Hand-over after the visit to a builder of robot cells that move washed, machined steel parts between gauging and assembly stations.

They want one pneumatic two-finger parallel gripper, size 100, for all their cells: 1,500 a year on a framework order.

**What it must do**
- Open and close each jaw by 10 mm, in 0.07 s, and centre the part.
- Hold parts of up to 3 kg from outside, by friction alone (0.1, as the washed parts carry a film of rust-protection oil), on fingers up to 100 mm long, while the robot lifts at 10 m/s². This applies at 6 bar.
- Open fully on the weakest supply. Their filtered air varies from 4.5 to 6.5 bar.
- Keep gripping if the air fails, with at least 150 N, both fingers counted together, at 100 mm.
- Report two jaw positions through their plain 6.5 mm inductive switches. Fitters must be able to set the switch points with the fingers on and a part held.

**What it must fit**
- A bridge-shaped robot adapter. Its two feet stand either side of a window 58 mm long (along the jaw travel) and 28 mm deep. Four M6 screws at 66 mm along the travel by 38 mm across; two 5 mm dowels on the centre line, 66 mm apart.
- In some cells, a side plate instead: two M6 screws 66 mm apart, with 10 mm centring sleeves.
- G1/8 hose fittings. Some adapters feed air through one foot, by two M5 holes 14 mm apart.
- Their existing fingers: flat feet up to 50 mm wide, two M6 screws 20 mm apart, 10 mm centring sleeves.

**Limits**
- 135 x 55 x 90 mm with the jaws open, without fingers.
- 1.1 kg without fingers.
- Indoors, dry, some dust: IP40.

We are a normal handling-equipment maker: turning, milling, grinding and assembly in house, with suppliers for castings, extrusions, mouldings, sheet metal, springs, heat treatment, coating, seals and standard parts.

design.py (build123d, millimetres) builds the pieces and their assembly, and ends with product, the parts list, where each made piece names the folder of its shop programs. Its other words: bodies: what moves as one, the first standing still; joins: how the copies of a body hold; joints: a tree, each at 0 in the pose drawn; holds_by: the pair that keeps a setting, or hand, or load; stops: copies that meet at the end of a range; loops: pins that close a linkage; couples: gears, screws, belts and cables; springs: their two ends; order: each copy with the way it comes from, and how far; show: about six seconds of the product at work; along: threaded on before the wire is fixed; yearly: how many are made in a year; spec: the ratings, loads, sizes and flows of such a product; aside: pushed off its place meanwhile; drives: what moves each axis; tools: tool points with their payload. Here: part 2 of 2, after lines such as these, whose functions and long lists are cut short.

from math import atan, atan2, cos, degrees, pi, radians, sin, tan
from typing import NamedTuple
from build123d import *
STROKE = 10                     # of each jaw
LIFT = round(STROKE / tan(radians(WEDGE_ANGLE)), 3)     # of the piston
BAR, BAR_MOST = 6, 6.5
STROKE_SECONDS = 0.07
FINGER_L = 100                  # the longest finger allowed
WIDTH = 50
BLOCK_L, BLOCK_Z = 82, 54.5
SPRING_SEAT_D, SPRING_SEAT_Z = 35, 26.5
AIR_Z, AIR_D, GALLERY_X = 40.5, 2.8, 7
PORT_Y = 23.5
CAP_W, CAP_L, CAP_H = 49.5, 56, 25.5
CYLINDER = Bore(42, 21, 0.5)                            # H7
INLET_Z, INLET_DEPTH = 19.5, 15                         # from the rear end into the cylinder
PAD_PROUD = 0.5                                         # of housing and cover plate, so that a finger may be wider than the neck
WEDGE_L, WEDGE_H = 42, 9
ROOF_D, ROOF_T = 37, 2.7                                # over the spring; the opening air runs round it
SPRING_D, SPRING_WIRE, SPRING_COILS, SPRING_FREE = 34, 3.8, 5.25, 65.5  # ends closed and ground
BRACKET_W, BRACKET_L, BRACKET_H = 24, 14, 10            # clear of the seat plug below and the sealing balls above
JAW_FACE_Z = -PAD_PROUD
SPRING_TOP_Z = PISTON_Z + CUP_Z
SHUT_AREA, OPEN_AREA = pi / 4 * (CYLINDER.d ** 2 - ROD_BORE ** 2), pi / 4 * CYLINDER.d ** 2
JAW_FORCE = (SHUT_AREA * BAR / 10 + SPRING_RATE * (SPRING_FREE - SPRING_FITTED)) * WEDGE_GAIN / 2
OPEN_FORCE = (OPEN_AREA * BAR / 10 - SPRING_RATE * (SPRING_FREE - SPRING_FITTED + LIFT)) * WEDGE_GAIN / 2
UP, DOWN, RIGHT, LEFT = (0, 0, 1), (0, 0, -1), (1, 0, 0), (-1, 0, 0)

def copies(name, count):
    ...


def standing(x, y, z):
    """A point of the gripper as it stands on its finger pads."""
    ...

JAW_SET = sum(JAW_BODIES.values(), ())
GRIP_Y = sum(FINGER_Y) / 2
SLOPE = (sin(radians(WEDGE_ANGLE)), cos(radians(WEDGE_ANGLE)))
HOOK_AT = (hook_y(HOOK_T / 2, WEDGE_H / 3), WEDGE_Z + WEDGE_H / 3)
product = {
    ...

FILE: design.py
    "loops": [{"type": "slot", "between": [body, "piston"], "at": standing(0, end * HOOK_AT[0], HOOK_AT[1]), "axis": RIGHT, "along": [0, end * SLOPE[0], SLOPE[1]]}
              for body, end in (("front jaw", -1), ("rear jaw", 1))],
    "stops": [{"joint": "piston", "at": 0, "between": ["Piston-1", "Spring housing-1"]},
              {"joint": "piston", "at": LIFT, "between": ["Piston-1", "Housing-1"]}],
    "springs": [{"copy": "Spring-1", "from": ["frame", standing(0, 0, SPRING_SEAT_Z)], "to": ["piston", standing(0, 0, SPRING_TOP_Z)]}],
    "drives": [{"joint": "piston", "by": ["Spring housing-1", "Piston-1"], "rated": round(SHUT_AREA * BAR / 10),
                "peak": round(SHUT_AREA * BAR_MOST / 10), "speed": round(LIFT / STROKE_SECONDS)}],
    "tools": [{"on": "Jaw-1", "at": standing(0, -GRIP_Y, JAW_FACE_Z), "payload_kg": 3}],
    "order": [
        {"put": ["Housing-1"]},
        {"put": ["Sealing ball-1", "Sealing ball-2"], "from": [0, -1, 0], "travel": 20},
        {"put": ["Sealing ball-3", "Sealing ball-4"], "from": [0, 1, 0], "travel": 20},
        {"put": copies("Port plug", 2), "from": UP, "travel": 15},
        {"put": ["Rod seal-1"], "from": DOWN, "travel": 40},
        *[step for k, end in ((1, -1), (2, 1)) for step in (
            {"group": f"jaw {k}", "steps": [{"put": [f"Jaw-{k}"]},
                                            {"put": [f"Cam spindle-{k}"], "from": [0, end, 0], "travel": 35},
                                            {"put": [f"Cam screw-{k}", f"Cam screw tip-{k}"], "from": [end, 0, 0], "travel": 20},
                                            {"put": [f"Switch cam-{k}"], "from": [0, end, 0], "travel": 25}]},
            {"put": [f"@jaw {k}"], "from": [0, end, 0], "travel": 55})],
        # the jaws stand apart only until the wings enter their recesses, then the wedge draws them in as it rises
        {"put": ["Wedge hook-1"], "from": DOWN, "travel": 60,
         "aside": {f"{name}-{k}": [0, end * WEDGE_L / 2, 0] for name in JAW_SET for k, end in ((1, -1), (2, 1))}},
        {"put": ["Spring-1"], "from": UP, "travel": 45},
        {"group": "piston", "steps": [{"put": ["Piston-1"]},
                                      {"put": ["Piston seal-1"], "from": UP, "travel": 15},
                                      {"put": ["Rod seal-2"], "from": DOWN, "travel": 10}]},
        # the jaws are held shut, which holds the wedge up; the screw catches its thread over the free spring, and draws the piston down
        {"put": ["@piston"], "from": UP, "travel": 35},
        {"put": ["Piston screw-1"], "from": UP, "travel": 35},
        {"put": ["Joint seal-1", "Riser seal-1", *copies("Centring sleeve", 2)], "from": UP, "travel": 30},
        {"group": "spring housing", "steps": [{"put": ["Spring housing-1"]}, {"put": ["Sealing ball-5"], "from": [0, 1, 0], "travel": 10}]},
        {"put": ["@spring housing"], "from": UP, "travel": 30},
        {"put": copies("Housing screw", 4), "from": UP, "travel": 40},
        {"put": ["Cover plate-1"], "from": DOWN, "travel": 10},
        {"put": copies("Plate screw", 2), "from": DOWN, "travel": 15},
        {"put": copies("Seat plug", 2), "from": UP, "travel": 10},
        *[step for k, end in ((1, -1), (2, 1)) for step in (
            {"put": [f"Switch bracket-{k}"], "from": [0, end, 0], "travel": 20},
            {"put": [f"Bracket screw-{2 * k - 1}", f"Bracket screw-{2 * k}", f"Switch screw-{k}"], "from": [0, end, 0], "travel": 25})],
    ],
    "show": [{"move": {"piston": LIFT}, "seconds": 1.2},
             {"move": {"piston": LIFT / 3}, "seconds": 1},
             {"move": {"piston": LIFT / 3}, "seconds": 0.8},
             {"move": {"piston": LIFT}, "seconds": 1},
             {"move": {"piston": 0}, "seconds": 0.8},
             {"move": {"piston": LIFT}, "seconds": 0.6},
             {"move": {"piston": 0}, "seconds": 0.6}],
    "spec": {
        "size": [BLOCK_L + 2 * BRACKET_L, WIDTH, PAD_PROUD + BLOCK_Z + CAP_H],      # jaws shut, over the switch brackets
        "grams": 943,
        "ip": 40,           # once the air fittings shut their holes
        "mates": [["Housing-1", "G1/8"], ["Housing-1", "M6"], ["Jaw-1", "M6"], ["Jaw-2", "M6"]],
        "work": [{"drive": "piston", "by": "fluid", "out": jaw_joint, "travel": STROKE, "newtons": round(OPEN_FORCE), "rated": round(OPEN_AREA * BAR / 10)}
                 for jaw_joint in ("front jaw", "rear jaw")],
        "loads": [{"in": "Spring housing-1", "bar": BAR_MOST}, {"in": "Housing-1", "bar": BAR_MOST},
                  *[{"on": f"Jaw-{k}", "newtons": round(JAW_FORCE), "way": [0, end, 0], "at": standing(0, end * GRIP_Y, JAW_FACE_Z - FINGER_L)}
                    for k, end in ((1, -1), (2, 1))]],
        "flows": [{"of": "air", "bar": BAR, "in": standing(WIDTH / 2 - 2, PORT_Y, AIR_Z), "out": standing(0, (ROOF_D + CYLINDER.d) / 4, BLOCK_Z + INLET_Z), "bore": 2},
                  {"of": "air", "bar": BAR, "in": standing(WIDTH / 2 - 2, -PORT_Y, AIR_Z), "out": standing(0, -(SPRING_D + CYLINDER.d) / 4, BLOCK_Z + LIFT / 2), "bore": 2}],
    },
}
